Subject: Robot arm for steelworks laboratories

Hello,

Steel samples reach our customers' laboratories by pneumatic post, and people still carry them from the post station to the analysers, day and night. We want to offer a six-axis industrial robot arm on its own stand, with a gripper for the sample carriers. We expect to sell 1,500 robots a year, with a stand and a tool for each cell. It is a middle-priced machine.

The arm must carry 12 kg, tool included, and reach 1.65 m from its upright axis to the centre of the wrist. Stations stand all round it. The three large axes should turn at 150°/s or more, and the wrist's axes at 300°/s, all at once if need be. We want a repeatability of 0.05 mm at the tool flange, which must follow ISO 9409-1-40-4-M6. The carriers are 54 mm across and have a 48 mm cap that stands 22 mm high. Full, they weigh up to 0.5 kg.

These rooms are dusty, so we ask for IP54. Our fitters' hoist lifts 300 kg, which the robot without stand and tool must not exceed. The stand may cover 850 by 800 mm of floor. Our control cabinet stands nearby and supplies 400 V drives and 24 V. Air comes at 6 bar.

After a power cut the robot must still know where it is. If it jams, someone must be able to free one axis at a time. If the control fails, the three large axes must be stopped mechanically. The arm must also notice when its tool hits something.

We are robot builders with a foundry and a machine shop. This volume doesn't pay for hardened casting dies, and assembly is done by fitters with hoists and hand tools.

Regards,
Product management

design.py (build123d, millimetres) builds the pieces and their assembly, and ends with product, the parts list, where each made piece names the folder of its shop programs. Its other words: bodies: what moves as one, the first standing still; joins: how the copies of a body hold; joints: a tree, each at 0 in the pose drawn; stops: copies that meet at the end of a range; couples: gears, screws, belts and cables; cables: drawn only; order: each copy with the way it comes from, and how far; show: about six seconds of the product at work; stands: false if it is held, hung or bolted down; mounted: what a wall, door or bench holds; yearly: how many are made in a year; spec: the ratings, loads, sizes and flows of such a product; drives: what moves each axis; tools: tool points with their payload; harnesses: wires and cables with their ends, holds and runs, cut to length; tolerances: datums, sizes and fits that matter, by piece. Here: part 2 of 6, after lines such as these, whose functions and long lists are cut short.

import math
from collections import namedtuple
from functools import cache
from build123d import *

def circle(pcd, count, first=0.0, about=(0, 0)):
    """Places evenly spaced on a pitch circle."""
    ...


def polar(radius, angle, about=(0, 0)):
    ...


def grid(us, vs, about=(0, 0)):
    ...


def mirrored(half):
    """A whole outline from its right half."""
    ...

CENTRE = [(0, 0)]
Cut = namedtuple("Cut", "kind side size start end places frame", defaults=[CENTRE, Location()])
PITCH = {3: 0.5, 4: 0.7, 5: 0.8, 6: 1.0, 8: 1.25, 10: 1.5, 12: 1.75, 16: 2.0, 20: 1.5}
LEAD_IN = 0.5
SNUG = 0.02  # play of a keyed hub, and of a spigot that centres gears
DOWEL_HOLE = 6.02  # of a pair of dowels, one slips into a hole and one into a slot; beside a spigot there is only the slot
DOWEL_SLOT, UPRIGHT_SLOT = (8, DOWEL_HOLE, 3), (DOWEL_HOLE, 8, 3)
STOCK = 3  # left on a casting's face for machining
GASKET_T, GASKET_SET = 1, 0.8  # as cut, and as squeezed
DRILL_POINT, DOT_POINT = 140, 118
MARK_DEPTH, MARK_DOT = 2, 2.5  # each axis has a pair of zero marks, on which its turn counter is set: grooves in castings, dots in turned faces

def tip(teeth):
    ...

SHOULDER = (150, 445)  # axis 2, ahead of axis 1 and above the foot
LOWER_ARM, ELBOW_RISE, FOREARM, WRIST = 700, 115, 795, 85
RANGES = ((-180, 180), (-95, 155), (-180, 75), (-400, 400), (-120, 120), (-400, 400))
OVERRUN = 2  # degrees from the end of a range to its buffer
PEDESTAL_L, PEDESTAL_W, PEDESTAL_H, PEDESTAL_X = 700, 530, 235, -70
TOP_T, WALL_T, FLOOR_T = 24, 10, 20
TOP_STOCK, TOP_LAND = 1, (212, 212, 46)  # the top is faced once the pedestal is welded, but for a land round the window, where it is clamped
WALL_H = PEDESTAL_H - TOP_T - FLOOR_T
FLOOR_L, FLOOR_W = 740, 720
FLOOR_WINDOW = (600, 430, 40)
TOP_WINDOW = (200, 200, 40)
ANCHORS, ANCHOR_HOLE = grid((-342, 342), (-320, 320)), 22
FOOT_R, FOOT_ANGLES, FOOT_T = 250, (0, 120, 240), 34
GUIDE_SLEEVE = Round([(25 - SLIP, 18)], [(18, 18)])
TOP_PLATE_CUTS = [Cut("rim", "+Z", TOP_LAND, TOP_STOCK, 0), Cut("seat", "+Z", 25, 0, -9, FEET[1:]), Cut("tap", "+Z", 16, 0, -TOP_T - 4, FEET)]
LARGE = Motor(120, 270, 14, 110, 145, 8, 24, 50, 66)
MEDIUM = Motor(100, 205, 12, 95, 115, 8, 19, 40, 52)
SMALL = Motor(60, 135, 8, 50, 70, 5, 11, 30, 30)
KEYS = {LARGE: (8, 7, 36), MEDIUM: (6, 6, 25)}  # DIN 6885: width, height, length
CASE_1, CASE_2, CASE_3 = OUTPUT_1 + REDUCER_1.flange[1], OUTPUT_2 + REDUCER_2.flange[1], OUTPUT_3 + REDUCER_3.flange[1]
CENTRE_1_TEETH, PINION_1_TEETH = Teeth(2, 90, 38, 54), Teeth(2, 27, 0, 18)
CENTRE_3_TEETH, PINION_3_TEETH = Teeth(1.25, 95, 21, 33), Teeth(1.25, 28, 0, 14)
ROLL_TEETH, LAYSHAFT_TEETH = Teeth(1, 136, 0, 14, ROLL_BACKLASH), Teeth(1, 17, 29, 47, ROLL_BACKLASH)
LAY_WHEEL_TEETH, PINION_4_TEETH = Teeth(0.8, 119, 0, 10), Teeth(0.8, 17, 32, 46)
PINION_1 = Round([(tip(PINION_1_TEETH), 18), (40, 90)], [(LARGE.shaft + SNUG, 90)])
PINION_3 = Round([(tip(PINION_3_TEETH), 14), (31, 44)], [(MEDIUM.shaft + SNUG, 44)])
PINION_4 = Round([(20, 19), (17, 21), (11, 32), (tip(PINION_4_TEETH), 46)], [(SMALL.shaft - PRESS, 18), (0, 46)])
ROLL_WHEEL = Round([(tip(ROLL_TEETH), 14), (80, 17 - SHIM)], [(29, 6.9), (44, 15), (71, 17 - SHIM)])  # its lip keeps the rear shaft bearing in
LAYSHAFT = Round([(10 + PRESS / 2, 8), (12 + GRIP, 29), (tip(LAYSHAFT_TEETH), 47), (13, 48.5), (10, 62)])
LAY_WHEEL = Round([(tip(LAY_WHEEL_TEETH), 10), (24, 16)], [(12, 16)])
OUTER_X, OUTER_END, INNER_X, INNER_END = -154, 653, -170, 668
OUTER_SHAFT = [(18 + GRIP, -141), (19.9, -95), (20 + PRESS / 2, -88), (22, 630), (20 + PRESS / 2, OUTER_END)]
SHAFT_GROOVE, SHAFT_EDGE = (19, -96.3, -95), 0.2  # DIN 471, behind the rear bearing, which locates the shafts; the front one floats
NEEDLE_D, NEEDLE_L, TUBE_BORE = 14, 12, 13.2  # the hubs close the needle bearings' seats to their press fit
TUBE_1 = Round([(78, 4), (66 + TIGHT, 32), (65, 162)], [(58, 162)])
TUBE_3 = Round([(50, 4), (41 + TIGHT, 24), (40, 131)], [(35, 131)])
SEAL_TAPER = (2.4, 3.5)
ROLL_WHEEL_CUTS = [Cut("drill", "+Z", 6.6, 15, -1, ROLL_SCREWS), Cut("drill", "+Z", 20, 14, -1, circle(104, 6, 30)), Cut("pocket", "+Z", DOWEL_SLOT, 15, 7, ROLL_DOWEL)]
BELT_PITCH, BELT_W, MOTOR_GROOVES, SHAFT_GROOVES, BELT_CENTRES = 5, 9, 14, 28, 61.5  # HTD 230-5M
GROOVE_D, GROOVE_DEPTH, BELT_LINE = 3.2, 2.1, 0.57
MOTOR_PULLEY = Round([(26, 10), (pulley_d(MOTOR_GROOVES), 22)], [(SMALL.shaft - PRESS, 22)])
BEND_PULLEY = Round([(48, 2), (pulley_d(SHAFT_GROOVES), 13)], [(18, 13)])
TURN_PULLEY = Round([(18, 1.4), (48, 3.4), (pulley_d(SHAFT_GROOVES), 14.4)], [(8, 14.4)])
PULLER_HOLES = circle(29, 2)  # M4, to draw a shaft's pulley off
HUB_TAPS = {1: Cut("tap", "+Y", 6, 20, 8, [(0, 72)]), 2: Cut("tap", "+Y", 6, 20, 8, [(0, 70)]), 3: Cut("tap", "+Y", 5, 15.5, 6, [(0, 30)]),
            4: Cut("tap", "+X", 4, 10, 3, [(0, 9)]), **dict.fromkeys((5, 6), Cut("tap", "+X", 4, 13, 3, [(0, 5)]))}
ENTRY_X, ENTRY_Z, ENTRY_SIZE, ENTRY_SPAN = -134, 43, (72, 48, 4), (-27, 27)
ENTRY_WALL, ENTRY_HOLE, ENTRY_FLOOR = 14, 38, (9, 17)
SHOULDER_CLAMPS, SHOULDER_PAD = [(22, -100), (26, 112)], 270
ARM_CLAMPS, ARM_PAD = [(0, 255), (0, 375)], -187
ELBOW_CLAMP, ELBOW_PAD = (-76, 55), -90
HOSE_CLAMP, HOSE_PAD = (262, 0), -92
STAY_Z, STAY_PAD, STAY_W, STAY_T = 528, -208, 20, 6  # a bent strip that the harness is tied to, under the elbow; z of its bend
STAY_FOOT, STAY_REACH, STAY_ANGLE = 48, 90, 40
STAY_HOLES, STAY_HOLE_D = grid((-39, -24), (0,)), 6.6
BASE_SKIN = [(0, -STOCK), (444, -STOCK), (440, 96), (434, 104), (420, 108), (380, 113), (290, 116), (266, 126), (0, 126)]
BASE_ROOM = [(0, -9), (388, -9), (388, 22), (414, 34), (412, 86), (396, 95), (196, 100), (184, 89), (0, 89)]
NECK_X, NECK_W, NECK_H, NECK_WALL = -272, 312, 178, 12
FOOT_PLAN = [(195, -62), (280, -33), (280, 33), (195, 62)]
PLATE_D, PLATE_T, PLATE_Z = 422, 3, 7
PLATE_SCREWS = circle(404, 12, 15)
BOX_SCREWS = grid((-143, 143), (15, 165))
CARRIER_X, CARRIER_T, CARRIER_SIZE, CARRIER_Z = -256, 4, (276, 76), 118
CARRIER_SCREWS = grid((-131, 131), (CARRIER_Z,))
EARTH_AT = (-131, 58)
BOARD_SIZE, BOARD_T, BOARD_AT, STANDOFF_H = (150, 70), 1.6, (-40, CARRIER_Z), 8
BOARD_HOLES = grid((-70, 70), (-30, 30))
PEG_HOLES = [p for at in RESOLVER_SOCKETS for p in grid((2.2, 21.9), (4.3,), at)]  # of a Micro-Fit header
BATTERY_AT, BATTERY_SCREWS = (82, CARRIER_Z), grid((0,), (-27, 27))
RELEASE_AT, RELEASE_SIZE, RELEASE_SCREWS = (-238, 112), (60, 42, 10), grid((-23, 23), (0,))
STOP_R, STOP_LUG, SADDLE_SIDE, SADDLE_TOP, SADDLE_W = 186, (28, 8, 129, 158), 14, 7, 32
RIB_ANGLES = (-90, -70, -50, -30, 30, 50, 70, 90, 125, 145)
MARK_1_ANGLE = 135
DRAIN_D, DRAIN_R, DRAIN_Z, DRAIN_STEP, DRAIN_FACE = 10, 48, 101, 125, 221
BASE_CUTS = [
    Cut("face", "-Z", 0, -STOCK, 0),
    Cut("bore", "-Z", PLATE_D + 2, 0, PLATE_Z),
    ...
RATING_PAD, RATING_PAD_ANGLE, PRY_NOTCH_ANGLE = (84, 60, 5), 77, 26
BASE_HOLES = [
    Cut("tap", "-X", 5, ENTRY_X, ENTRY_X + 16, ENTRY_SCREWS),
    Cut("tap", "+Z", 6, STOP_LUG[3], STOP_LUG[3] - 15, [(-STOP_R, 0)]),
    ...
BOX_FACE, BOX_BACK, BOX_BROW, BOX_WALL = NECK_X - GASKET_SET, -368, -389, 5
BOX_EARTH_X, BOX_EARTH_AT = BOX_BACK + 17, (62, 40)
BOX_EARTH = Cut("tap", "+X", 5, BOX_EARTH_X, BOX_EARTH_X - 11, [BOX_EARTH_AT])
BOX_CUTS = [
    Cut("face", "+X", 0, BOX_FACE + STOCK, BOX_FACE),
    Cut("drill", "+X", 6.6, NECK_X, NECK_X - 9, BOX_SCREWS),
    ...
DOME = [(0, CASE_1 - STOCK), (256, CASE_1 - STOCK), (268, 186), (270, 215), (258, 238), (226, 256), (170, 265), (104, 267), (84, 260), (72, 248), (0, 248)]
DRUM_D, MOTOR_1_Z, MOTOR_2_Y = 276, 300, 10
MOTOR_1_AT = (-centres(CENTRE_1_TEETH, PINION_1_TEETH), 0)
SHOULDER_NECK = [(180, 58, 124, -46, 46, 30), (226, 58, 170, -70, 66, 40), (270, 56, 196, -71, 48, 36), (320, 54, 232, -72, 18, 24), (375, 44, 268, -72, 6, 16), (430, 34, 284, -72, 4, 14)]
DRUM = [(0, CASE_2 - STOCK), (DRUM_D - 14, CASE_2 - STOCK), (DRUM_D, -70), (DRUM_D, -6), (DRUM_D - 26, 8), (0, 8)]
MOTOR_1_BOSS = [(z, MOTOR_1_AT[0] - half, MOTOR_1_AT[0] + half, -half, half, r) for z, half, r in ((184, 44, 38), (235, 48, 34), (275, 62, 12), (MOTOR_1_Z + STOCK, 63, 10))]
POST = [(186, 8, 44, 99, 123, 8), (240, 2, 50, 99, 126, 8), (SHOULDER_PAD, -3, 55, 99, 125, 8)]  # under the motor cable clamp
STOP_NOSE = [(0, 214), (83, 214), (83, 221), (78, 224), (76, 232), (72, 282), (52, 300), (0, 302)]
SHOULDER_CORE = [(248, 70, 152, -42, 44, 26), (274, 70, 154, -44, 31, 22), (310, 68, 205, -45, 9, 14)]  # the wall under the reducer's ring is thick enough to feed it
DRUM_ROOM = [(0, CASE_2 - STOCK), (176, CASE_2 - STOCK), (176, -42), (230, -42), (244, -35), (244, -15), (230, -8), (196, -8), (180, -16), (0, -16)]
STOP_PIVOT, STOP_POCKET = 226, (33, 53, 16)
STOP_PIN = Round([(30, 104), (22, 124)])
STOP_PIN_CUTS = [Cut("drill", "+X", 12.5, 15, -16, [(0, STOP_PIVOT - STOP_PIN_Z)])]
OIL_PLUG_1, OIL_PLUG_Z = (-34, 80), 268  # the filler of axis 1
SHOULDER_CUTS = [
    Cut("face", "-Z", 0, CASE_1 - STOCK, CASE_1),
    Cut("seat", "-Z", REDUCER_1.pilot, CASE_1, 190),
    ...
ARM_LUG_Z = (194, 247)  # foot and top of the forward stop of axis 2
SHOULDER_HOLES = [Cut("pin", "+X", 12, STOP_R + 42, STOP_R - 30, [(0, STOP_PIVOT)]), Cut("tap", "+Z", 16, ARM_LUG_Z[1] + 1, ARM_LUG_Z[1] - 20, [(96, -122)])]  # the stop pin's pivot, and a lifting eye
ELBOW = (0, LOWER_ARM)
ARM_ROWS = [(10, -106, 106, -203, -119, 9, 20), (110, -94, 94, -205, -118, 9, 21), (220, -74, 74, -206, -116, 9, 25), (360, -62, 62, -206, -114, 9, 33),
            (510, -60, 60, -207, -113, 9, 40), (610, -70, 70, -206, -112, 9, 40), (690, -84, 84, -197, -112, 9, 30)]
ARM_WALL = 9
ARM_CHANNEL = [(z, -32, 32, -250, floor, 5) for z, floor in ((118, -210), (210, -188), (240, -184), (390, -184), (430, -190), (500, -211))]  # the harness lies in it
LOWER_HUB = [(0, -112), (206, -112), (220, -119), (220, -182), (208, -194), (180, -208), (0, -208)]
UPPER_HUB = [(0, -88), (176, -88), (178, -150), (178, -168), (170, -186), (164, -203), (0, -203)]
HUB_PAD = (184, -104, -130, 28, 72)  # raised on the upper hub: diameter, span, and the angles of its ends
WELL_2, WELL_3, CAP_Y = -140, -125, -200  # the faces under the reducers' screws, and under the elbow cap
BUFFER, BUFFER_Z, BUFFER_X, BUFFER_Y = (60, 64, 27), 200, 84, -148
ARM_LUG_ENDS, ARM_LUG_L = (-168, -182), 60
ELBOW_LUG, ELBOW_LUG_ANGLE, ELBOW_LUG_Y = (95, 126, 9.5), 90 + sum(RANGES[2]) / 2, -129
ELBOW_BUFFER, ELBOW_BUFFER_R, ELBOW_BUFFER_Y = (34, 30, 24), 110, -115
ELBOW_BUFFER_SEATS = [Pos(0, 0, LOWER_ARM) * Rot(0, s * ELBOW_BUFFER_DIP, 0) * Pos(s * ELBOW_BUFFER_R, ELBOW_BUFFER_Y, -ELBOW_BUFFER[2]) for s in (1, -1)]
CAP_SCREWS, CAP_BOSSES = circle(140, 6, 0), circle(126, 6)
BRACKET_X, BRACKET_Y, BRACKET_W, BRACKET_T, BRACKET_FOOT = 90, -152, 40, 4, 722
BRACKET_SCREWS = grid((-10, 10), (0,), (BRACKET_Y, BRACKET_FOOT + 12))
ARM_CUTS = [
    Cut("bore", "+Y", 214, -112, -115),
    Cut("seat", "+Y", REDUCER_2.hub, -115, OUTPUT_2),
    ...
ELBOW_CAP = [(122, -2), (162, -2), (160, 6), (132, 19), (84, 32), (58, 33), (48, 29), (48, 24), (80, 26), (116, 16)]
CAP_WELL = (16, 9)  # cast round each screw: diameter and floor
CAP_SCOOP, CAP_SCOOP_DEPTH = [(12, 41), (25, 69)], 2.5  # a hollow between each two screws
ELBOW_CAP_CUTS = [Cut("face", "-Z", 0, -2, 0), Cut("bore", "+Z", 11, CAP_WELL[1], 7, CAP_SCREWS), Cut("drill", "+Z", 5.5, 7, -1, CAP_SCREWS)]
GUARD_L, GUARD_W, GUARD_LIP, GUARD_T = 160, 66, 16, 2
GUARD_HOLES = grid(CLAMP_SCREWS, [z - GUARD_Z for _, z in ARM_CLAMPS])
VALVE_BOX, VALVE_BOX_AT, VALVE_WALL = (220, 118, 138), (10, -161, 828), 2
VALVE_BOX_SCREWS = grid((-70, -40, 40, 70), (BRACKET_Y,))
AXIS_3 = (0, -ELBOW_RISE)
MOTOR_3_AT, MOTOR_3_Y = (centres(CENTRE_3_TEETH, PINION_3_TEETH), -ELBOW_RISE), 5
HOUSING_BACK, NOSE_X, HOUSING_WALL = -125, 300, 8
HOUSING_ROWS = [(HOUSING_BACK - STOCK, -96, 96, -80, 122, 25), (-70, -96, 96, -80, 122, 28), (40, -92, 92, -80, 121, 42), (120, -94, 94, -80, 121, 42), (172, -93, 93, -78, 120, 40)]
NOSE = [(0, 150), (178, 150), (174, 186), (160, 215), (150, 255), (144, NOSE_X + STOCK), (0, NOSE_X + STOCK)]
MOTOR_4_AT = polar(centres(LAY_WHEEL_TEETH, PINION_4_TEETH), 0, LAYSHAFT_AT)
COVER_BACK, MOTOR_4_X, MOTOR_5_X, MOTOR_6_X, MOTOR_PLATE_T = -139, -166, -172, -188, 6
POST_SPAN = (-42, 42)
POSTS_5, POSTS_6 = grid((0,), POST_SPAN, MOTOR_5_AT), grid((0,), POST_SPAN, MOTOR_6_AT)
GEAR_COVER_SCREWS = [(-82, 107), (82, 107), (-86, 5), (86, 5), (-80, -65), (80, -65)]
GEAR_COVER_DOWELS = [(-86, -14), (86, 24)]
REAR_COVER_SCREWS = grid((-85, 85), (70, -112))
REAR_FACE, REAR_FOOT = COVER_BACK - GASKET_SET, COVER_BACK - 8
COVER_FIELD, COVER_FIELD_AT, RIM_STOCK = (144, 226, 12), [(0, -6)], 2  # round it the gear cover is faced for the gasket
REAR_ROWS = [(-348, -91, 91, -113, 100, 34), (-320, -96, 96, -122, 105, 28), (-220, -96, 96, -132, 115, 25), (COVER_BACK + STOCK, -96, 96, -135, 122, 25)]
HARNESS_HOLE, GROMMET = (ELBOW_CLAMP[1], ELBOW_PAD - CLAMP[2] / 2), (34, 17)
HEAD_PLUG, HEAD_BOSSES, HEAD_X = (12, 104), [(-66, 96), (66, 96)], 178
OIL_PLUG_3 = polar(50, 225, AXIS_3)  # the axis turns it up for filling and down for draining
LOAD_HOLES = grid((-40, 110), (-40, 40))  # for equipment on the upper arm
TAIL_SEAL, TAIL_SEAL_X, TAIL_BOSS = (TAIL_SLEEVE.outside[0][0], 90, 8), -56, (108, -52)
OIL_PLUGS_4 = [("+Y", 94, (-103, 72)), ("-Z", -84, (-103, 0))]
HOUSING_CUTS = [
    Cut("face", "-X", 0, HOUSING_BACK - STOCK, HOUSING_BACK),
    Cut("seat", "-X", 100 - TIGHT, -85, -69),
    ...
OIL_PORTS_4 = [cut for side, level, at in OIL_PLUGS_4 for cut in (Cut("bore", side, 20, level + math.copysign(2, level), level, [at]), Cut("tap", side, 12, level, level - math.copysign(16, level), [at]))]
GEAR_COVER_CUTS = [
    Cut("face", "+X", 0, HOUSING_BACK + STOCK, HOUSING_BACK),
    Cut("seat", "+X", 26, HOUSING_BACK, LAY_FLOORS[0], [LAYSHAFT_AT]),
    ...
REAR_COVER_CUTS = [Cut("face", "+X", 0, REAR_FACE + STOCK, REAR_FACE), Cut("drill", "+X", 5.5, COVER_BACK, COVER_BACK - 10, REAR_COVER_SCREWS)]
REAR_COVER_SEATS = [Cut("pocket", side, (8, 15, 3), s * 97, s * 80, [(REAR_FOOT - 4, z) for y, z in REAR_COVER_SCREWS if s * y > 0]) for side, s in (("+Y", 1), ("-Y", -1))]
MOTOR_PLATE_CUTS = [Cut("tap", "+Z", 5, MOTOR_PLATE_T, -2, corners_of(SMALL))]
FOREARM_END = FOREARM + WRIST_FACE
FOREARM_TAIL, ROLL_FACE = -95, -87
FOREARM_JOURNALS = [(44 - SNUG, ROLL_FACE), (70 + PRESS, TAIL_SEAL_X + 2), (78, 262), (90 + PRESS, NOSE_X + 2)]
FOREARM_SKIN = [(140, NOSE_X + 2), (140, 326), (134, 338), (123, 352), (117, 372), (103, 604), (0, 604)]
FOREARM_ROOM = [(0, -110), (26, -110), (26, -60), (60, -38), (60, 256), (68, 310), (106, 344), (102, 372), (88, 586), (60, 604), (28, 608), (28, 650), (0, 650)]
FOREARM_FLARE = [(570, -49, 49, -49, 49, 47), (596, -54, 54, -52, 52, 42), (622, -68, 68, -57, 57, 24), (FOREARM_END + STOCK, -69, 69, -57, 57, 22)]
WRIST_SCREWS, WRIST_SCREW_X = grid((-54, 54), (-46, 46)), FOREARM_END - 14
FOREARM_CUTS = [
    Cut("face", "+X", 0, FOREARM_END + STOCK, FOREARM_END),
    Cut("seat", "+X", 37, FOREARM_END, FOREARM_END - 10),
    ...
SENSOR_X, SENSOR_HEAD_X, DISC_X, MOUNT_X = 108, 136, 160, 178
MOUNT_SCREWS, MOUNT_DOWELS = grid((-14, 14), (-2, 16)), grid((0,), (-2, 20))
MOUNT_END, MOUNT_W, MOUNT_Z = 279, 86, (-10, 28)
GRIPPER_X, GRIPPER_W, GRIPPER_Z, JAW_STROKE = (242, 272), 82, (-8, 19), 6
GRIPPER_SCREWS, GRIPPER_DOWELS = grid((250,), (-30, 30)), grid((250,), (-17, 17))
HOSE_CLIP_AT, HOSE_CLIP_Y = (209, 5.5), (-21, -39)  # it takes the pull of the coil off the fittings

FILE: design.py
MOUNT_CUTS = [
    Cut("pocket", "-Z", (80, 110, 11), MOUNT_Z[0], GRIPPER_Z[1], [(254, 0)]),
    Cut("pocket", "+Z", (90, 40, 9), MOUNT_Z[1], MOUNT_Z[0] - 0.5, grid((195,), (-41, 41))),
    Cut("tap", "+Z", 5, MOUNT_Z[1], GRIPPER_Z[1] - 2, GRIPPER_SCREWS),
    Cut("ream", "+Z", DOWEL_HOLE, MOUNT_Z[1], GRIPPER_Z[1] - 1, GRIPPER_DOWELS[:1]),
    Cut("pocket", "+Z", UPRIGHT_SLOT, MOUNT_Z[1], GRIPPER_Z[1] - 1, GRIPPER_DOWELS[1:]),
    Cut("drill", "+Z", 4.2, MOUNT_Z[1], MOUNT_Z[1] - 6, [*grid((267,), (-29, 0, 29)), (205, 0)]),
    Cut("tap", "-X", 6, MOUNT_X, MOUNT_X + 14, MOUNT_SCREWS),
    Cut("pin", "-X", 6, MOUNT_X, MOUNT_X + 9, MOUNT_DOWELS),
    Cut("tap", "-Y", 3, HOSE_CLIP_Y[0], HOSE_CLIP_Y[0] + 8, [HOSE_CLIP_AT]),
    Cut("drill", "+X", 5, MOUNT_END, MOUNT_END - 8, grid((-22, 22), (23.5,))),
    Cut("drill", "-Y", 5, -MOUNT_W / 2, 8 - MOUNT_W / 2, [(262, 23.5)]),
    Cut("drill", "+Y", 5, MOUNT_W / 2, MOUNT_W / 2 - 8, [(262, 23.5)]),
]
KEEPER, KEEPER_X, KEEPER_R = (34, 84, 10), 260, 2
KEEPER_CUTS = [Cut("drill", "+Z", 5.5, KEEPER[2], -0.5, [(x - KEEPER_X, y) for x, y in GRIPPER_SCREWS])]
KEEPER_HOLES = [Cut("drill", side, 5, s * KEEPER[1] / 2, s * (KEEPER[1] / 2 - 6), [(-8, KEEPER[2] / 2)]) for side, s in (("-Y", -1), ("+Y", 1))]
FINGER_X, FINGER_Y, FINGER_H, FINGER_Z = (273, 360), (30, 46), 18, 2
JAW_SCREWS, PAD_SCREWS = [(280, 0), (291, 0)], [(318, 0), (349, 0)]
PAD_DOWEL, JAW_SLEEVE = [(312, 0)], (5.3, 8, 4)
FINGER_CUTS = [
    Cut("bore", "+Y", 10, 46, 40, JAW_SCREWS),
    Cut("drill", "+Y", 5.5, 40, 29, JAW_SCREWS),
    Cut("pocket", "+Y", (42, 11, 5), 46, 41, [(333.5, 0)]),
    Cut("drill", "+Y", 4.5, 41, 29, PAD_SCREWS),
    Cut("ream", "-Y", JAW_SLEEVE[1] + SNUG, FINGER_Y[0], FINGER_Y[0] + 2.5, JAW_SCREWS),
    Cut("ream", "-Y", 3 + SNUG, FINGER_Y[0], FINGER_Y[0] + 5, PAD_DOWEL),
]
SAMPLE_X, SAMPLE_D, SAMPLE_CAP_D, SAMPLE_Z = 338, 54, 48, (-58, -10, 12)
PAD_X, PAD_Y = (308, 360), (12, FINGER_Y[0])
PAD_CUTS = [Cut("bore", "+Z", SAMPLE_CAP_D, FINGER_H / 2, -FINGER_H / 2 - 0.5, [(SAMPLE_X, 0)]), Cut("tap", "+Y", 4, PAD_Y[1], PAD_Y[1] - 10, PAD_SCREWS),
            Cut("pin", "+Y", 3, PAD_Y[1], PAD_Y[1] - 6, PAD_DOWEL)]


# ================================================================ Ways of modelling
def across(axis, level):
    """The sketch plane across an axis; its coordinates are the other two axes, in order."""
    return {"X": Plane.YZ.offset(level), "Y": Plane.XZ.offset(-level), "Z": Plane.XY.offset(level)}[axis]


def way(side):
    return Vector(*[(side[-1] == a) * (-1 if side[0] == "-" else 1) for a in "XYZ"])


def seat(side, level, place=(0, 0), turn=0):
    """Where a piece lies whose own z points to that side."""
    origin = across(side[-1], level).from_local_coords(place)
    return Plane(origin, x_dir=way("Y" if side[-1] == "X" else "X"), z_dir=way(side)).location * Rot(0, 0, turn)


def pull(sketch, axis, start, end, mode):
    return extrude(sketch.sketch, abs(end - start), dir=way(axis) * math.copysign(1, end - start), mode=mode)


def rod(axis, d, start, end, places=CENTRE, mode=Mode.ADD):
    with BuildSketch(across(axis, start)) as plan:
        with Locations(*places):
            Circle(d / 2)
    return pull(plan, axis, start, end, mode)


def slab(axis, size, start, end, places=CENTRE, mode=Mode.ADD):
    """size: width, height and, if the corners are round, their radius."""
    with BuildSketch(across(axis, start)) as plan:
        with Locations(*places):
            RectangleRounded(*size) if len(size) > 2 else Rectangle(*size)
    return pull(plan, axis, start, end, mode)


def prism(axis, points, start, end, radius=0, mode=Mode.ADD):
    with BuildSketch(across(axis, start)) as plan:
        Polygon(*points, align=None)
        if radius:
            fillet(plan.vertices(), radius)
    return pull(plan, axis, start, end, mode)


def hexagon(flats, start, end, mode=Mode.ADD):
    return prism("Z", circle(flats / math.cos(math.pi / 6), 6), start, end, mode=mode)


def spun(axis, points, place=(0, 0), mode=Mode.ADD, soft=False):
    """A body of revolution through (diameter, level). soft: its blunt corners flow into each other."""
    frame = Plane(seat(axis, 0, place))
    corners = [Vector(d / 2, level) for d, level in points]
    with BuildSketch(Plane(frame.origin, x_dir=frame.x_dir, z_dir=-frame.y_dir)) as section:
        Polygon(*corners, align=None)
        for before, corner, after in zip(corners, corners[1:], corners[2:]) if soft else ():
            bend = (corner - before).get_angle(after - corner)
            if 3 < bend < 60:
                reach = min(0.45 * (corner - before).length, 0.45 * (after - corner).length, 12)
                fillet(section.vertices().sort_by_distance(corner)[0], reach / math.tan(math.radians(bend / 2)))
    return revolve(section.sketch, Axis(frame.origin, frame.z_dir), mode=mode)


def even(rows, count=11):
    """Rows at even steps, on curves that pass through the given ones and never overshoot them."""
    rates = [[(v - u) / (b[0] - a[0]) for u, v in zip(a, b)] for a, b in zip(rows, rows[1:])]
    slopes = [rates[0], *([2 * p * q / (p + q) if p * q > 0 else 0 for p, q in zip(a, b)] for a, b in zip(rates, rates[1:])), rates[-1]]
    for i in range(count):
        level = rows[0][0] + (rows[-1][0] - rows[0][0]) * i / (count - 1)
        k = sum(row[0] <= level for row in rows[1:-1])
        h = rows[k + 1][0] - rows[k][0]
        t = (level - rows[k][0]) / h
        yield [(1 + 2 * t) * (1 - t) ** 2 * a + t * (1 - t) ** 2 * h * p + t * t * (3 - 2 * t) * b + t * t * (t - 1) * h * q
               for a, b, p, q in zip(rows[k], rows[k + 1], slopes[k], slopes[k + 1])]


def flow(axis, rows, wall=0, mode=Mode.ADD):
    """A smooth body through its rows; with a wall, the room inside it."""
    sections = []
    for level, u0, u1, v0, v1, radius, *bevel in even(rows):
        u0, u1, v0, v1 = u0 + wall, u1 - wall, v0 + wall, v1 - wall
        low = [(u0, v0), (u1, v0)]
        if bevel:
            b = bevel[0] - wall / 2
            low = [(u0, v0 + b), (u0 + 0.75 * b, v0), (u1 - 0.75 * b, v0), (u1, v0 + b)]
        with BuildSketch(across(axis, level)) as section:
            Polygon(*low, (u1, v1), (u0, v1), align=None)
            fillet(section.vertices(), max(radius - wall, 4))
        sections.append(section.sketch.face())
    return loft(sections, mode=mode)


def round_off(part, side, radius):
    """Rounds the rim of the face that lies furthest to that side."""
    fillet(part.faces().sort_by(Axis((0, 0, 0), way(side)))[-1].outer_wire().edges(), radius)


def blend(part, radius):
    """Fillets the seam between the last feature and the rest."""
    fillet(part.edges(Select.NEW), radius)


def stepped(steps, hollow=False, start=0, lead=LEAD_IN):
    """The (diameter, z) corners of a turned outside or bore, each edge with its lead-in."""
    points, sign = [], -1 if hollow else 1
    sizes = [None, *(d for d, _ in steps), None]
    for (d, end), before, after in zip(steps, sizes, sizes[2:]):
        first, last = (d > 0 and (other is None or sign * (d - other) > 2.5 * lead) for other in (before, after))
        eased = d - sign * 2 * lead
        points += [(eased, start), (d, start + lead)] if first else [(d, start)]
        points += [(d, end - lead), (eased, end)] if last else [(d, end)]
        start = end
    return list(dict.fromkeys(points))


def turned(shape):
    inside = shape.inside or [(0, shape.outside[-1][1])]
    bore = stepped(inside, hollow=True)
    spun("Z", stepped(shape.outside) + bore[::-1])


def drilled_depth(cut):
    """How deep the drill goes ahead of a tap or reamer."""
    return abs(cut.end - cut.start) + {"tap": 2.5 * PITCH.get(cut.size, 0), "ream": 1}.get(cut.kind, 0)


def drill_size(cut):
    return round(cut.size - {"tap": PITCH.get(cut.size, 0), "ream": 0.2}.get(cut.kind, 0), 1)


def hole_section(cut):
    """(diameter, z) of a round cut, with z = 0 at its mouth."""
    d, depth = cut.size, abs(cut.end - cut.start)
    if cut.kind in ("bore", "groove"):
        return [(0, 0), (d, 0), (d, -depth), (0, -depth)]
    if cut.kind == "seat":
        return [(0, 0), (d + 2 * LEAD_IN, 0), (d, -LEAD_IN), (d, -depth), (0, -depth)]
    core, deep = drill_size(cut), drilled_depth(cut)
    point = core / 2 / math.tan(math.radians((DOT_POINT if d == MARK_DOT or cut.kind == "relief" else DRILL_POINT) / 2))
    return list(dict.fromkeys([(0, 0), (d, 0), (d, -depth), (core, -depth), (core, -deep), (0, -deep - point)]))


def machine(cuts):
    holes = []
    for cut in cuts:
        if cut.kind == "face":
            slab(cut.side[1], (2000, 2000), cut.end, 2 * cut.start - cut.end, mode=Mode.SUBTRACT)
        elif cut.kind == "rim":
            with BuildSketch(across(cut.side[1], cut.start)) as plan:
                with Locations(*cut.places):
                    Rectangle(2000, 2000)
                    RectangleRounded(*cut.size, mode=Mode.SUBTRACT)
            pull(plan, cut.side[1], cut.start, cut.end, Mode.SUBTRACT)
        elif cut.kind == "pocket":
            slab(cut.side[1], cut.size, cut.start, cut.end, cut.places, Mode.SUBTRACT)
        else:
            hole = spun("Z", hole_section(cut), mode=Mode.PRIVATE)
            holes += [cut.frame * seat(cut.side, cut.start, place) * hole for place in cut.places]
    if holes:
        add(holes, mode=Mode.SUBTRACT)


def zero_mark(place, length, pad=0):
    """A V-groove along x of that place, on a pad that reaches so far under it."""
    if pad:
        add(place * slab("Z", (length, 14, 3), -pad, 0, mode=Mode.PRIVATE))
    vee = [(0, -MARK_DEPTH), (2 * MARK_DEPTH, MARK_DEPTH), (-2 * MARK_DEPTH, MARK_DEPTH)]
    add(place * prism("X", vee, -length / 2 - 1, length / 2 + 1, mode=Mode.PRIVATE), mode=Mode.SUBTRACT)


def half_tooth(module, count, radius, thinned):
    """Half the angle that a 20 degree involute tooth takes up at that radius."""
    involute = lambda angle: math.tan(angle) - angle
    pressure = math.radians(20)
    base = module * count / 2 * math.cos(pressure)
    return (math.pi / 2 - thinned / module) / count + involute(pressure) - involute(math.acos(min(base / radius, 1)))


def toothed_rim(teeth):
    """Spur teeth; one of them points along x."""
    module, count = teeth.module, teeth.count
    pitch = module * count / 2
    root, top = pitch - 1.25 * module, pitch + module
    foot = max(pitch * math.cos(math.radians(20)), root)
    flanks = [[polar(r, 360 * k / count + side * math.degrees(half_tooth(module, count, r, teeth.thinned))) for r in (root, foot, (foot + top) / 2, top)]
              for k in range(count + 1) for side in (-1, 1)]
    edges = []
    for up, down, following in zip(flanks[::2], flanks[1::2], flanks[2::2]):
        floor = list(dict.fromkeys([down[1], down[0], following[0], following[1]]))
        edges += [Edge.make_three_point_arc(*up[1:]), Edge.make_line(up[3], down[3]), Edge.make_three_point_arc(*down[:0:-1]), *map(Edge.make_line, floor, floor[1:])]
    extrude(Pos(0, 0, teeth.start) * Face(Wire(edges), [Wire.make_circle(root - 0.7)]), teeth.end - teeth.start, dir=(0, 0, 1))


def keyway_top(motor):
    return motor.shaft / 2 + KEYS[motor][1] / 2


def lathe_piece(shape, teeth=None, cuts=(), keyed_to=None):
    with BuildPart() as piece:
        turned(shape._replace(outside=[(d - 4.5 * teeth.module - 0.2 if teeth and d == tip(teeth) else d, z) for d, z in shape.outside]))
        machine(cuts)
        if keyed_to:
            top = keyway_top(keyed_to)
            start = next((z for d, z in shape.inside if d == 0), 0)
            slab("Z", (top, KEYS[keyed_to][0]), start, shape.outside[-1][1], [(top / 2, 0)], Mode.SUBTRACT)
        if teeth:
            toothed_rim(teeth)
    return piece.part


def machined(blank, cuts):
    with BuildPart() as piece:
        add(blank)
        machine(cuts)
    return piece.part


def folded(axis, line, thickness, start, end):
    """Sheet that follows the line of its middle, bent to an inner radius of its thickness."""
    with BuildSketch(across(axis, start)) as edge:
        with BuildLine():
            FilletPolyline(*line, radius=1.5 * thickness)
        trace(line_width=thickness)
    pull(edge, axis, start, end, Mode.ADD)


# ================================================================ Pedestal
def make_floor_plate():
    with BuildPart() as plate:
        slab("Z", (FLOOR_L, FLOOR_W, 6), 0, FLOOR_T)
        slab("Z", FLOOR_WINDOW, 0, FLOOR_T, mode=Mode.SUBTRACT)
        rod("Z", ANCHOR_HOLE, 0, FLOOR_T, ANCHORS, Mode.SUBTRACT)
    return plate.part


def make_side_wall():
    with BuildPart() as wall:
        slab("Z", (PEDESTAL_L, WALL_H), 0, WALL_T)
    return wall.part


def make_end_wall():
    with BuildPart() as wall:
        slab("Z", (PEDESTAL_W - 2 * WALL_T, WALL_H), 0, WALL_T)
    return wall.part


def top_plate_blank():
    with BuildPart() as plate:
        slab("Z", (PEDESTAL_L, PEDESTAL_W, 2), -TOP_T, TOP_STOCK, [(PEDESTAL_X, 0)])
        slab("Z", TOP_WINDOW, -TOP_T, TOP_STOCK, mode=Mode.SUBTRACT)
    return plate.part


def make_top_plate():
    return machined(top_plate_blank(), TOP_PLATE_CUTS)


def make_guide_sleeve():
    return lathe_piece(GUIDE_SLEEVE)


# ================================================================ Base
def base_foot():
    """A bolting lug between two gussets."""
    with BuildPart() as foot:
        prism("Z", FOOT_PLAN, -STOCK, 126, 10)
        prism("Y", [(205, 127), (222, 127), (274, FOOT_T + 2), (300, FOOT_T + 2), (300, 140), (205, 140)], -70, 70, mode=Mode.SUBTRACT)
    return foot.part


def base_casting():
    with BuildPart() as neck:
        slab("X", (NECK_W, NECK_H + STOCK, 16), NECK_X - STOCK, -130, [(0, (NECK_H - STOCK) / 2)])
        prism("Y", [(-196, NECK_H + 1), (-150, 108), (-120, 108), (-120, NECK_H + 1)], -200, 200, mode=Mode.SUBTRACT)
        spun("Z", [(0, 100), (410, 100), (434, NECK_H + 1), (0, NECK_H + 1)], mode=Mode.SUBTRACT)
    with BuildPart() as room:
        spun("Z", BASE_ROOM)
        low, high = ENTRY_FLOOR
        prism("Y", [(NECK_X, low), (ENTRY_X + ENTRY_WALL, low), (ENTRY_X + ENTRY_WALL, 110), (ENTRY_X, 110), (ENTRY_X, high), (NECK_X, high)], -220, 220, mode=Mode.SUBTRACT)
    with BuildPart() as rating_pad:
        slab("X", RATING_PAD, 212, 230, [(0, 58)])
        rod("Z", BASE_SKIN[1][0] + 2, 0, NECK_H, mode=Mode.INTERSECT)
    wide, narrow, foot, top = STOP_LUG
    with BuildPart() as base:
        spun("Z", BASE_SKIN, soft=True)
        add([neck.part, Rot(0, 0, RATING_PAD_ANGLE) * rating_pad.part])
        add(Rot(0, 0, PRY_NOTCH_ANGLE) * rod("X", 22, 216, 230, mode=Mode.PRIVATE), mode=Mode.SUBTRACT)
        add([Rot(0, 0, a) * base_foot() for a in FOOT_ANGLES])
        rib = prism("Y", [(124, 108), (124, 128), (200, 123), (214, 105)], -6, 6, 3, Mode.PRIVATE)
        add([Rot(0, 0, a) * rib for a in RIB_ANGLES])
        prism("X", mirrored([(wide, 105), (wide, foot), (narrow, top)]), -STOP_R - 32, -STOP_R + 18)
        zero_mark(Rot(0, 0, MARK_1_ANGLE) * Pos(151, 0, 176), 20, pad=66)
        slab("Z", (64, 46, 11), NECK_H - 4, NECK_H + 3, [RELEASE_AT])
        add(room.part, mode=Mode.SUBTRACT)
        spun("Y", [(0, 86), (22, 86), (22, 190), (27, 204), (27, DRAIN_FACE + 2), (0, DRAIN_FACE + 2)], (0, DRAIN_Z))
        slab("X", (NECK_W - 2 * NECK_WALL, NECK_H - 2 * NECK_WALL, 8), NECK_X - STOCK, -226, [(0, NECK_H / 2)], Mode.SUBTRACT)
        slab("X", (NECK_W - 2 * NECK_WALL, 68, 8), -230, -140, [(0, 58)], Mode.SUBTRACT)
        slab("X", (ENTRY_SIZE[0] + 8, 30, 4), -230, -170, [(0, high + 15)], Mode.SUBTRACT)
        slab("X", (44, 130, 8), -230, -200, grid((-122, 122), (NECK_H / 2,)), Mode.SUBTRACT)
        rod("X", 20, NECK_X - STOCK, -224, BOX_SCREWS)
        slab("X", (24, 14, 5), CARRIER_X - 2, -224, [(math.copysign(136, y), z) for y, z in (*CARRIER_SCREWS, EARTH_AT)])
        rod("X", ENTRY_HOLE, ENTRY_X, ENTRY_X + ENTRY_WALL, [(0, ENTRY_Z)], Mode.SUBTRACT)
        niche = slab("Z", (80, 54, 10), FOOT_T + 2, 140, [(FOOT_R + 8, 0)], Mode.PRIVATE)
        add([Rot(0, 0, a) * niche for a in FOOT_ANGLES], mode=Mode.SUBTRACT)
    return base.part


def make_base():
    return machined(base_casting(), BASE_CUTS + BASE_HOLES)


def make_bottom_plate():
    with BuildPart() as plate:
        rod("Z", PLATE_D, 0, PLATE_T)
        rod("Z", 6, 0, PLATE_T, [*PLATE_SCREWS, (0, 0)], Mode.SUBTRACT)  # the middle one drains what runs down the cable tube
    return plate.part


def connection_box_casting():
    middle = [(0, NECK_H / 2 + 1)]
    with BuildPart() as brow:
        slab("X", (NECK_W + 3, 46, 15), NECK_X - 10, BOX_BROW, [(0, NECK_H - 22)])
        rod("Z", 1500, 0, 200, [(BOX_BROW + 750.5, 0)], Mode.INTERSECT)
        round_off(brow, "-X", 5)
    with BuildPart() as room:
        slab("X", (240, 32, 10), BOX_BACK + 10, BOX_BROW, [(0, NECK_H - 23)])
        rod("Z", 1488, 0, 200, [(BOX_BROW + 750.5, 0)], Mode.INTERSECT)
        slab("X", (NECK_W - 2 * BOX_WALL, NECK_H - 2 - 2 * BOX_WALL, 11), BOX_FACE + STOCK, BOX_BACK + 7, middle)
        slab("X", (40, 40, 12), BOX_FACE + STOCK, BOX_BACK, [(y * 1.05, 90 + (z - 90) * 1.09) for y, z in BOX_SCREWS], Mode.SUBTRACT)
    with BuildPart() as box:
        slab("X", (NECK_W, NECK_H - 2, 16), BOX_FACE + STOCK, BOX_BACK, middle)
        round_off(box, "-X", 5)
        add(brow.part)
        slab("X", (280, 80, 10), BOX_BACK, BOX_BACK - 4, [(0, 86)])
        add(room.part, mode=Mode.SUBTRACT)
        rod("X", 14, NECK_X - 8, BOX_BROW, BOX_SCREWS, Mode.SUBTRACT)
        rod("X", 16, BOX_BACK, BOX_EARTH_X, [BOX_EARTH_AT])  # left bare of paint
    return box.part


def make_connection_box():
    return machined(connection_box_casting(), [*BOX_CUTS, BOX_EARTH])


def gasket(size, middle, width, holes):
    w, h, radius = size
    with BuildPart() as ring:
        slab("Z", size, 0, GASKET_T, [middle])
        slab("Z", (w - 2 * width, h - 2 * width, radius - width), 0, GASKET_T, [middle], Mode.SUBTRACT)
        rod("Z", 17, 0, GASKET_T, holes)
        rod("Z", 6.6, 0, GASKET_T, holes, Mode.SUBTRACT)
    return ring.part


def make_box_gasket():
    return gasket((NECK_W, NECK_H - 2, 16), (0, NECK_H / 2 + 1), 11, BOX_SCREWS)


BOARD_CARRIER_CUTS = [Cut("tap", "+Z", 4, CARRIER_T, -2, grid((0,), (-27, 27), (BATTERY_AT[0], 0)))]


def board_carrier_blank():
    with BuildPart() as plate:
        slab("Z", (*CARRIER_SIZE, 8), 0, CARRIER_T)
        rod("Z", 5.5, 0, CARRIER_T, [(y, 0) for y, _ in CARRIER_SCREWS], Mode.SUBTRACT)
        rod("Z", 4.2, 0, CARRIER_T, [(BOARD_AT[0] + u, v) for u, v in BOARD_HOLES], Mode.SUBTRACT)
    return plate.part


def make_board_carrier():
    return machined(board_carrier_blank(), BOARD_CARRIER_CUTS)


def make_measurement_board():
    with BuildPart() as board:
        slab("Z", BOARD_SIZE, 0, BOARD_T)
        rod("Z", 3.2, 0, BOARD_T, BOARD_HOLES, Mode.SUBTRACT)
        rod("Z", 3, 0, BOARD_T, PEG_HOLES, Mode.SUBTRACT)
    return board.part


def tube_outline(shape):
    (d, end), (less, length) = shape.outside[-1], SEAL_TAPER
    return [*stepped(shape.outside)[:-2], (d, end - length), (d - less, end)]


def seal_tube(shape):
    with BuildPart() as tube:
        spun("Z", tube_outline(shape) + stepped(shape.inside, hollow=True)[::-1])
    return tube.part


def make_base_cable_tube():
    return seal_tube(TUBE_1)


def make_stop_buffer():
    wide, narrow, foot, top = STOP_LUG
    h = top - foot
    crest = narrow + SADDLE_SIDE - SADDLE_TOP * (wide - narrow) / h
    with BuildPart() as saddle:
        prism("Y", mirrored([(narrow, h), (wide, 0), (wide + SADDLE_SIDE, 0), (crest, h + SADDLE_TOP)]), -SADDLE_W / 2, SADDLE_W / 2)
        prism("X", mirrored([(SADDLE_W / 2, -1), (SADDLE_W / 2 - 1, h + SADDLE_TOP + 1)]), -50, 50, mode=Mode.INTERSECT)  # draft
        spun("Z", [(0, h), (8.4, h), (8.7, h + SADDLE_TOP), (0, h + SADDLE_TOP)], mode=Mode.SUBTRACT)
    return saddle.part


# ================================================================ Shoulder
def arm_point(x, z, angle):
    """Where a point of the lower arm lies on the shoulder when axis 2 stands at that angle."""
    return polar(math.hypot(x, z), math.degrees(math.atan2(z, x)) - angle, SHOULDER)

def shoulder_casting():
    reach, ahead, back = BUFFER_X + BUFFER[2], RANGES[1][1] + OVERRUN, RANGES[1][0] - OVERRUN
    low, high, (foot, top) = BUFFER_Z - BUFFER[1] / 2, BUFFER_Z + BUFFER[1] / 2, ARM_LUG_Z
    with BuildPart() as forward_stop:
        prism("Y", [arm_point(reach, low, ahead), arm_point(reach, low + ARM_LUG_L, ahead), (52, foot), (52, top)], ARM_LUG_ENDS[0], -45, 5)
        round_off(forward_stop, "-Y", 3)
        prism("Z", [(50, -120), (92, ARM_LUG_ENDS[0]), (50, ARM_LUG_ENDS[0])], foot - 5, top + 5, mode=Mode.SUBTRACT)
    with BuildPart() as backward_stop:
        prism("Y", [arm_point(-reach, high - ARM_LUG_L, back), arm_point(-reach, high, back), (-52, foot), (-20, foot)], ARM_LUG_ENDS[1], -100, 5)
        round_off(backward_stop, "-Y", 3)
        prism("X", [(-118, foot), (ARM_LUG_ENDS[1], 288), (ARM_LUG_ENDS[1], foot)], -80, 0, mode=Mode.SUBTRACT)
    with BuildPart() as neck:
        flow("Z", SHOULDER_NECK)
        spun("Y", DRUM, SHOULDER, soft=True)
        blend(neck, 8)
    with BuildPart() as housing:
        spun("Z", DOME, soft=True)
        flow("Z", MOTOR_1_BOSS)
        blend(housing, 5)
        slab("Z", (58, 26, 8), 200, SHOULDER_PAD, SHOULDER_CLAMPS[:1])
        blend(housing, 4)
        flow("Z", POST)
        add(neck.part)
        slab("Y", (128, 128, 10), 0, MOTOR_2_Y + STOCK, [SHOULDER])
        slab("Y", (46, 20, 4), -68, -2, [(SHOULDER[0], SHOULDER[1] + DRUM_D / 2 - 2)])  # the zero mark of axis 2
        slab("Y", (8, 8), -70, 0, [(SHOULDER[0], SHOULDER[1] + DRUM_D / 2 + 9)], Mode.SUBTRACT)
        zero_mark(Rot(0, 0, MARK_1_ANGLE) * seat("+X", 137, (0, 186), 90), 26, pad=12)
        rod("Z", 28, 230, OIL_PLUG_Z, [OIL_PLUG_1])
        spun("Z", STOP_NOSE, (STOP_R, 0), soft=True)
        rod("X", 22, STOP_R, STOP_R + 42, [(0, STOP_PIVOT)])
        add([forward_stop.part, backward_stop.part])
        # The oil rooms and the core of the neck
        spun("Z", [(0, 160), (196, 160), (196, 224), (184, 232), (132, 236), (120, 220), (0, 220)], mode=Mode.SUBTRACT)
        rod("Z", 68, 199, MOTOR_1_Z + STOCK, [MOTOR_1_AT], Mode.SUBTRACT)
        spun("Y", DRUM_ROOM, SHOULDER, Mode.SUBTRACT)
        flow("Z", SHOULDER_CORE, mode=Mode.SUBTRACT)
        slab("X", (36, 32, 12), 30, 80, [(-22, 292)], Mode.SUBTRACT)
        slab("Z", STOP_POCKET, 205, 282, [(STOP_R, 0)], Mode.SUBTRACT)
        slab("X", (15, 42, 7), STOP_R, STOP_R + 45, [(0, 259)], Mode.SUBTRACT)
    return housing.part


def make_shoulder_housing():
    return machined(shoulder_casting(), SHOULDER_CUTS + SHOULDER_HOLES)


def make_stop_pin():
    return lathe_piece(STOP_PIN, cuts=STOP_PIN_CUTS)


def make_turn_pinion():
    return lathe_piece(PINION_1, PINION_1_TEETH, [HUB_TAPS[1]], LARGE)


# ================================================================ Lower arm
def lower_arm_casting():
    length, width, _ = ELBOW_BUFFER
    with BuildPart() as notches:  # for the elbow's buffers and the lug that meets them
        notch = slab("Z", (70, width + 4), 0, 80, mode=Mode.PRIVATE)
        add([place * notch for place in ELBOW_BUFFER_SEATS])
        rod("Y", 180, -90, -140, [ELBOW], Mode.SUBTRACT)
    with BuildPart() as room:
        flow("Z", ARM_ROWS, ARM_WALL)
        flow("Z", ARM_CHANNEL, -ARM_WALL, Mode.SUBTRACT)
        rod("Y", 176, -100, WELL_2 - STOCK - 2, mode=Mode.SUBTRACT)
        rod("Y", 132, -100, WELL_3 - STOCK - 2, [ELBOW], Mode.SUBTRACT)
        rod("Y", 186, -184, -220, mode=Mode.SUBTRACT)
        rod("Y", 160, -180, -220, [ELBOW], Mode.SUBTRACT)
        lining = slab("Z", (80, width + 4 + 2 * ARM_WALL, 6), -ARM_WALL, 86, mode=Mode.PRIVATE)
        add([place * lining for place in ELBOW_BUFFER_SEATS], mode=Mode.SUBTRACT)
    with BuildPart() as hub_pad:
        d, start, end, *angles = HUB_PAD
        prism("Y", [polar(d / 2 - 8, angles[0], ELBOW), *(polar(d, a, ELBOW) for a in angles), polar(d / 2 - 8, angles[1], ELBOW)], start, end)
        rod("Y", d, start, end, [ELBOW], Mode.INTERSECT)
    with BuildPart() as arm:
        flow("Z", ARM_ROWS)
        flow("Z", ARM_CHANNEL, mode=Mode.SUBTRACT)
        spun("Y", LOWER_HUB)
        spun("Y", UPPER_HUB, ELBOW)
        slab("X", (BUFFER[0] + 2, BUFFER[1] + 2, 5), -BUFFER_X, BUFFER_X, [(BUFFER_Y, BUFFER_Z)])
        slab("X", (BRACKET_W, 26, 5), -BRACKET_X, BRACKET_X, [(BRACKET_Y, BRACKET_FOOT + 12)])
        slab("X", (30, 44, 4), 50, 76, [(-132, 606)])  # the pad for the calibration tool
        add(hub_pad.part)
        prism("Z", mirrored([(7, -120), (2.5, UPPER_HUB[0][1])]), DRUM_D / 2 - 4, DRUM_D / 2 + 8)  # the pointer to the zero mark of axis 2
        zero_mark(seat("-X", -88, (-97, LOWER_ARM)), 20)
        slab("Y", (52, 24, 5), -166, ARM_PAD - STOCK, ARM_CLAMPS)
        slab("Y", (STAY_W + 4, STAY_FOOT, 5), -200, STAY_PAD, [(0, STAY_Z - STAY_FOOT / 2 - 2)])
        add([room.part, notches.part], mode=Mode.SUBTRACT)
        shelf = slab("Z", (length + 2, width + 1, 4), -20, 0, mode=Mode.PRIVATE)
        add([place * shelf for place in ELBOW_BUFFER_SEATS])
        rod("Y", 150, WELL_2 - STOCK, -220, mode=Mode.SUBTRACT)
        rod("Y", 114, WELL_3 - STOCK, -220, [ELBOW], Mode.SUBTRACT)
    return arm.part


def make_lower_arm():
    return machined(lower_arm_casting(), ARM_CUTS)


def rubber_buffer(length, width, height):
    with BuildPart() as buffer:
        with BuildSketch():
            RectangleRounded(length, width, 5)
        extrude(amount=height, taper=2)
        spun("Z", [(0, 0), (8.4, 0), (8.7, 7), (15.4, 7), (16, height), (0, height)], mode=Mode.SUBTRACT)
    return buffer.part


def make_arm_buffer():
    return rubber_buffer(*BUFFER)


def make_elbow_buffer():
    return rubber_buffer(*ELBOW_BUFFER)


def elbow_cap_casting():
    def under_skin(depth):
        return [(d, z - depth) for d, z in [(0, -2), *ELBOW_CAP[1:6], (0, 33)]]

    with BuildPart() as scoops:
        with BuildSketch() as plan:
            with PolarLocations(0, len(CAP_SCREWS)):
                Polygon(*mirrored(CAP_SCOOP), align=None)
            fillet(plan.vertices(), 5)
        extrude(amount=40)
        spun("Z", under_skin(CAP_SCOOP_DEPTH), mode=Mode.SUBTRACT, soft=True)
    with BuildPart() as bosses:
        rod("Z", 30, -2, 17, CAP_BOSSES)
        spun("Z", under_skin(CAP_SCOOP_DEPTH + 1), mode=Mode.INTERSECT, soft=True)
    with BuildPart() as cap:
        spun("Z", ELBOW_CAP, soft=True)
        add(bosses.part)
        add(scoops.part, mode=Mode.SUBTRACT)
        rod("Z", *CAP_WELL, 30, CAP_SCREWS, Mode.SUBTRACT)
    return cap.part


def make_elbow_cap():
    return machined(elbow_cap_casting(), ELBOW_CAP_CUTS)


def make_elbow_cable_tube():
    return seal_tube(TUBE_3)


def make_cable_guard():
    half, middle = (GUARD_W - GUARD_T) / 2, GUARD_T / 2
    with BuildPart() as guard:
        folded("Y", [(-half, GUARD_LIP), (-half, middle), (half, middle), (half, GUARD_LIP)], GUARD_T, -GUARD_L / 2, GUARD_L / 2)
        rod("Z", 5.5, 0, GUARD_T, GUARD_HOLES, Mode.SUBTRACT)
    return guard.part


def make_cable_stay():
    bend = (0, STAY_T / 2)
    with BuildPart() as stay:
        folded("Y", [(-STAY_FOOT, STAY_T / 2), bend, polar(STAY_REACH, STAY_ANGLE, bend)], STAY_T, -STAY_W / 2, STAY_W / 2)
        rod("Z", STAY_HOLE_D, 0, STAY_T, STAY_HOLES, Mode.SUBTRACT)
    return stay.part


BRACKET_LEG, BRACKET_ARM = VALVE_BOX_AT[2] - BRACKET_FOOT, 28  # down the arm's head; where it ends under the box
BRACKET_ARM_HOLES, BRACKET_LEG_HOLES = [(x, 0) for x, _ in VALVE_BOX_SCREWS if x > 0], [(y - BRACKET_Y, VALVE_BOX_AT[2] - z) for y, z in BRACKET_SCREWS]


def make_box_bracket():
    """z points down from the floor of the valve box."""
    t = BRACKET_T
    with BuildPart() as bracket:
        folded("Y", [(BRACKET_ARM, t / 2), (BRACKET_X + t / 2, t / 2), (BRACKET_X + t / 2, BRACKET_LEG)], t, -BRACKET_W / 2, BRACKET_W / 2)
        rod("Z", 7, 0, t, BRACKET_ARM_HOLES, Mode.SUBTRACT)
        rod("X", 7, BRACKET_X, BRACKET_X + t, BRACKET_LEG_HOLES, Mode.SUBTRACT)
    return bracket.part


# ================================================================ Elbow housing and its drives
def elbow_lug(more=0):
    inner, outer, half = ELBOW_LUG
    return [polar(r, ELBOW_LUG_ANGLE + side * (half + more / 2), AXIS_3) for r, side in ((inner - more, -1), (outer + more, -1), (outer + more, 1), (inner - more, 1))]


def elbow_housing_casting():
    wall, (filler, drain) = HOUSING_WALL, OIL_PLUGS_4
    with BuildPart() as room:
        flow("X", HOUSING_ROWS, wall)
        slab("X", (300, 300), -62, 160, mode=Mode.INTERSECT)
        spun("X", [(0, 140), (136, 140), (136, 158), (150, 170), (150, 186), (136, 215), (128, 255), (116, 262), (116, 310), (0, 310)])
        rod("Y", 186 + 2 * wall, -120, CASE_3 + wall, [AXIS_3], Mode.SUBTRACT)
        spun("Y", [(0, -120), (166, -120), (166, -48), (144, -42), (144, -20), (0, -20)], AXIS_3, Mode.SUBTRACT)
        slab("Y", (124, 124, 18), -50, 120, [MOTOR_3_AT], Mode.SUBTRACT)
        slab("Z", (150, 80, 6), 100, 124 - wall, [(35, 0)])  # the wall stays even under the load pad
        rod("Z", 22, 104, 130, LOAD_HOLES, Mode.SUBTRACT)
        rod("X", TAIL_BOSS[0], -70, TAIL_BOSS[1], mode=Mode.SUBTRACT)
        prism("Y", elbow_lug(wall), -74, ELBOW_LUG_Y, wall, Mode.SUBTRACT)
    with BuildPart() as gear_room:
        slab("X", (178, 188, 20), HOUSING_BACK - STOCK, -85, [(0, 22)])
        rod("X", 19, HOUSING_BACK - STOCK, -85, GEAR_COVER_SCREWS, Mode.SUBTRACT)
        rod("X", 16, HOUSING_BACK - STOCK, -85, GEAR_COVER_DOWELS, Mode.SUBTRACT)
        slab("Y", (44, 26, 12), filler[1] - 12, filler[1], grid((9,), (0,), filler[2]), Mode.SUBTRACT)  # the filler's boss runs on to the bulkhead, which feeds it
    with BuildPart() as housing:
        flow("X", HOUSING_ROWS)
        round_off(housing, "+X", 12)
        spun("X", NOSE, soft=True)
        for place in HEAD_BOSSES:
            spun("X", [(0, 120), (30, 120), (42, 150), (42, HEAD_X - 3), (36, HEAD_X), (0, HEAD_X)], place)
        spun("X", [(0, 150), *stepped([(28, HEAD_X)], start=150), (0, HEAD_X)], HEAD_PLUG)
        slab("Z", (190, 108, 14), 112, 124, [(35, 0)])
        spun("Y", [(0, CASE_3 - STOCK), (168, CASE_3 - STOCK), (168, -34), (150, -18), (100, -8), (76, MOTOR_3_Y - 1), (0, MOTOR_3_Y - 1)], AXIS_3, soft=True)
        slab("Y", (103, 103, 10), -22, MOTOR_3_Y + STOCK, [MOTOR_3_AT])
        rod("Y", 62, -56, -20, [MOTOR_3_AT])
        prism("Y", [(40, -180), (130, -160), (250, -60), (40, -60)], -34, -20, 6)  # the web under the nose
        rod("Y", 184, -130, CASE_3 - STOCK, [AXIS_3], Mode.SUBTRACT)
        slab("Y", (108, 108, 11), MOTOR_3_Y + STOCK, 120, [MOTOR_3_AT], Mode.SUBTRACT)
        prism("Y", elbow_lug(), -75, ELBOW_LUG_Y, 3)
        zero_mark(seat("-X", -84, (-62, AXIS_3[1])), 24)
        zero_mark(seat("+Y", 72.6, (NOSE_X - 8, 0)), 24)
        spun("Y", [(0, -20), (24, -20), (24, -LEAD_IN), (24 - 2 * LEAD_IN, 0), (0, 0)], OIL_PLUG_3)
        add(seat(*drain) * spun("Z", [(0, -6), (30, -6), (27, 2), (0, 2)], mode=Mode.PRIVATE))
        slab("Z", (26, 58, 6), -70, ELBOW_PAD, [ELBOW_CLAMP])
        slab("Z", (26, 58, 6), -60, HOSE_PAD, [HOSE_CLAMP])
        add([room.part, gear_room.part], mode=Mode.SUBTRACT)
        rod("X", 77, -90, TAIL_BOSS[1], mode=Mode.SUBTRACT)
        rod("Y", 44, -80, 10, [AXIS_3], Mode.SUBTRACT)
        rod("Y", 46, -48, 10, [MOTOR_3_AT], Mode.SUBTRACT)
    return housing.part


def make_elbow_housing():
    return machined(elbow_housing_casting(), HOUSING_CUTS + OIL_PORTS_4)


def gear_cover_casting():
    _, y0, y1, z0, z1, radius = REAR_ROWS[-1]
    with BuildPart() as cover:
        slab("X", (y1 - y0, z1 - z0, radius), HOUSING_BACK + STOCK, COVER_BACK - RIM_STOCK, [(0, (z0 + z1) / 2)])
        slab("X", [size + 2 for size in COVER_FIELD], COVER_BACK, COVER_BACK - RIM_STOCK, COVER_FIELD_AT, Mode.SUBTRACT)
        slab("X", (64, 64, 7), COVER_BACK, MOTOR_4_X - STOCK, [MOTOR_4_AT])
        rod("X", 16, COVER_BACK, MOTOR_5_X + 3, POSTS_5)
        rod("X", 16, COVER_BACK, MOTOR_6_X + 3, POSTS_6)
        rod("X", GROMMET[0], HOUSING_BACK + STOCK, COVER_BACK - RIM_STOCK, [HARNESS_HOLE], Mode.SUBTRACT)
    return cover.part


def make_gear_cover():
    return machined(gear_cover_casting(), GEAR_COVER_CUTS)


def rear_cover_casting():
    back, front = REAR_ROWS[0][0], REAR_ROWS[-1][0]
    flutes = [(math.copysign(97, y), z) for y, z in REAR_COVER_SCREWS]
    with BuildPart() as room:
        flow("X", REAR_ROWS, 5)
        slab("X", (300, 300), back, back + 5, mode=Mode.SUBTRACT)
        slab("X", (49, 26, 12), back, front, flutes, Mode.SUBTRACT)
    with BuildPart() as cover:
        flow("X", REAR_ROWS)
        round_off(cover, "-X", 5)
        add(room.part, mode=Mode.SUBTRACT)
        slab("X", (39, 16, 7), back, REAR_FOOT - RIM_STOCK, flutes, Mode.SUBTRACT)
        slab("X", (300, 300), REAR_FACE + STOCK, front + 1, mode=Mode.SUBTRACT)
    return cover.part


def make_rear_cover():
    return machined(rear_cover_casting(), REAR_COVER_CUTS + REAR_COVER_SEATS)


def make_rear_cover_gasket():
    _, y0, y1, z0, z1, radius = REAR_ROWS[-1]
    return gasket((y1 - y0, z1 - z0, radius), (0, (z0 + z1) / 2), 6, REAR_COVER_SCREWS)


def motor_plate_blank():
    with BuildPart() as plate:
        with BuildSketch():
            RectangleRounded(62, 102, 8)
            Circle(SMALL.pilot / 2 + 0.2, mode=Mode.SUBTRACT)
            with Locations(*grid((0,), POST_SPAN)):
                SlotOverall(11, 6.6, mode=Mode.SUBTRACT)  # the belt is tensioned along these
        extrude(amount=MOTOR_PLATE_T)
    return plate.part


def make_motor_plate():
    return machined(motor_plate_blank(), MOTOR_PLATE_CUTS)


def make_elbow_pinion():
    return lathe_piece(PINION_3, PINION_3_TEETH, [HUB_TAPS[3]], MEDIUM)


def make_roll_pinion():
    return lathe_piece(PINION_4, PINION_4_TEETH, [HUB_TAPS[4]])


def make_lay_wheel():
    return lathe_piece(LAY_WHEEL, LAY_WHEEL_TEETH)


def make_layshaft():
    return lathe_piece(LAYSHAFT, LAYSHAFT_TEETH)


def make_roll_wheel():
    return lathe_piece(ROLL_WHEEL, ROLL_TEETH, ROLL_WHEEL_CUTS)


def pulley(shape, grooves, cuts=()):
    """HTD 5M grooves in the last step of the outside."""
    (_, start), (d, end) = shape.outside[-2:]
    with BuildPart() as wheel:
        turned(shape)
        with BuildSketch(Plane.XY.offset(start)):
            with PolarLocations(d / 2 - GROOVE_DEPTH + GROOVE_D, grooves):
                SlotOverall(2 * GROOVE_D, GROOVE_D)
        extrude(amount=end - start, mode=Mode.SUBTRACT)
        machine(cuts)
    return wheel.part


def make_motor_pulley():
    return pulley(MOTOR_PULLEY, MOTOR_GROOVES, [HUB_TAPS[5]])


def puller_threads(shape):
    return [Cut("tap", "+Z", 4, shape.outside[-1][1], -2, PULLER_HOLES)]


def make_bend_pulley():
    return pulley(BEND_PULLEY, SHAFT_GROOVES, puller_threads(BEND_PULLEY))


def make_flange_pulley():
    return pulley(TURN_PULLEY, SHAFT_GROOVES, puller_threads(TURN_PULLEY))


# ================================================================ Forearm
def forearm_body(journals):
    with BuildPart() as arm:
        spun("X", [(0, journals[0][1]), *journals, (0, journals[-1][1])])
        spun("X", [(0, journals[-1][1]), (FOREARM_SKIN[0][0], journals[-1][1]), *FOREARM_SKIN[1:]], soft=True)
        flow("X", FOREARM_FLARE)
        blend(arm, 10)
        chamfer(arm.faces().sort_by(Axis.X)[-1].edges(), STOCK + 1)  # what facing leaves of it breaks the flange's edge
        slab("X", (34, 34, 8), 560, WRIST_SCREW_X, [(y + math.copysign(9, y), z + math.copysign(9, z)) for y, z in WRIST_SCREWS], Mode.SUBTRACT)
        spun("X", FOREARM_ROOM, mode=Mode.SUBTRACT)
        spun("Z", [(0, 50), (14, 50), (14, 58), (11, 60), (0, 60)], (FOREARM_END - 12, -32), soft=True)
        zero_mark(seat("+Y", FOREARM_SKIN[0][0] / 2, (NOSE_X + 8, 0)), 24)
    return arm.part


def forearm_journals():
    return stepped([*FOREARM_JOURNALS, FOREARM_SKIN[1]], start=FOREARM_TAIL)[:-4]


def make_forearm():
    return machined(forearm_body(forearm_journals()), FOREARM_CUTS)


def shaft_outline(steps, start):
    """Its ends have a lead-in; its low shoulders only a broken edge."""
    ends = stepped(steps, start=start)
    return [*ends[:2], *stepped(steps, start=start, lead=SHAFT_EDGE)[2:-2], *ends[-2:]]


def make_outer_shaft():
    d, start, end = SHAFT_GROOVE
    with BuildPart() as shaft:
        spun("Z", [(TUBE_BORE, OUTER_X), *shaft_outline(OUTER_SHAFT, OUTER_X), (TUBE_BORE, OUTER_END)])
        spun("Z", [(d, start), (d + 2, start), (d + 2, end), (d, end)], mode=Mode.SUBTRACT)
        for z in (OUTER_X, OUTER_END - NEEDLE_L):
            rod("Z", NEEDLE_D, z, z + NEEDLE_L, mode=Mode.SUBTRACT)
    return shaft.part
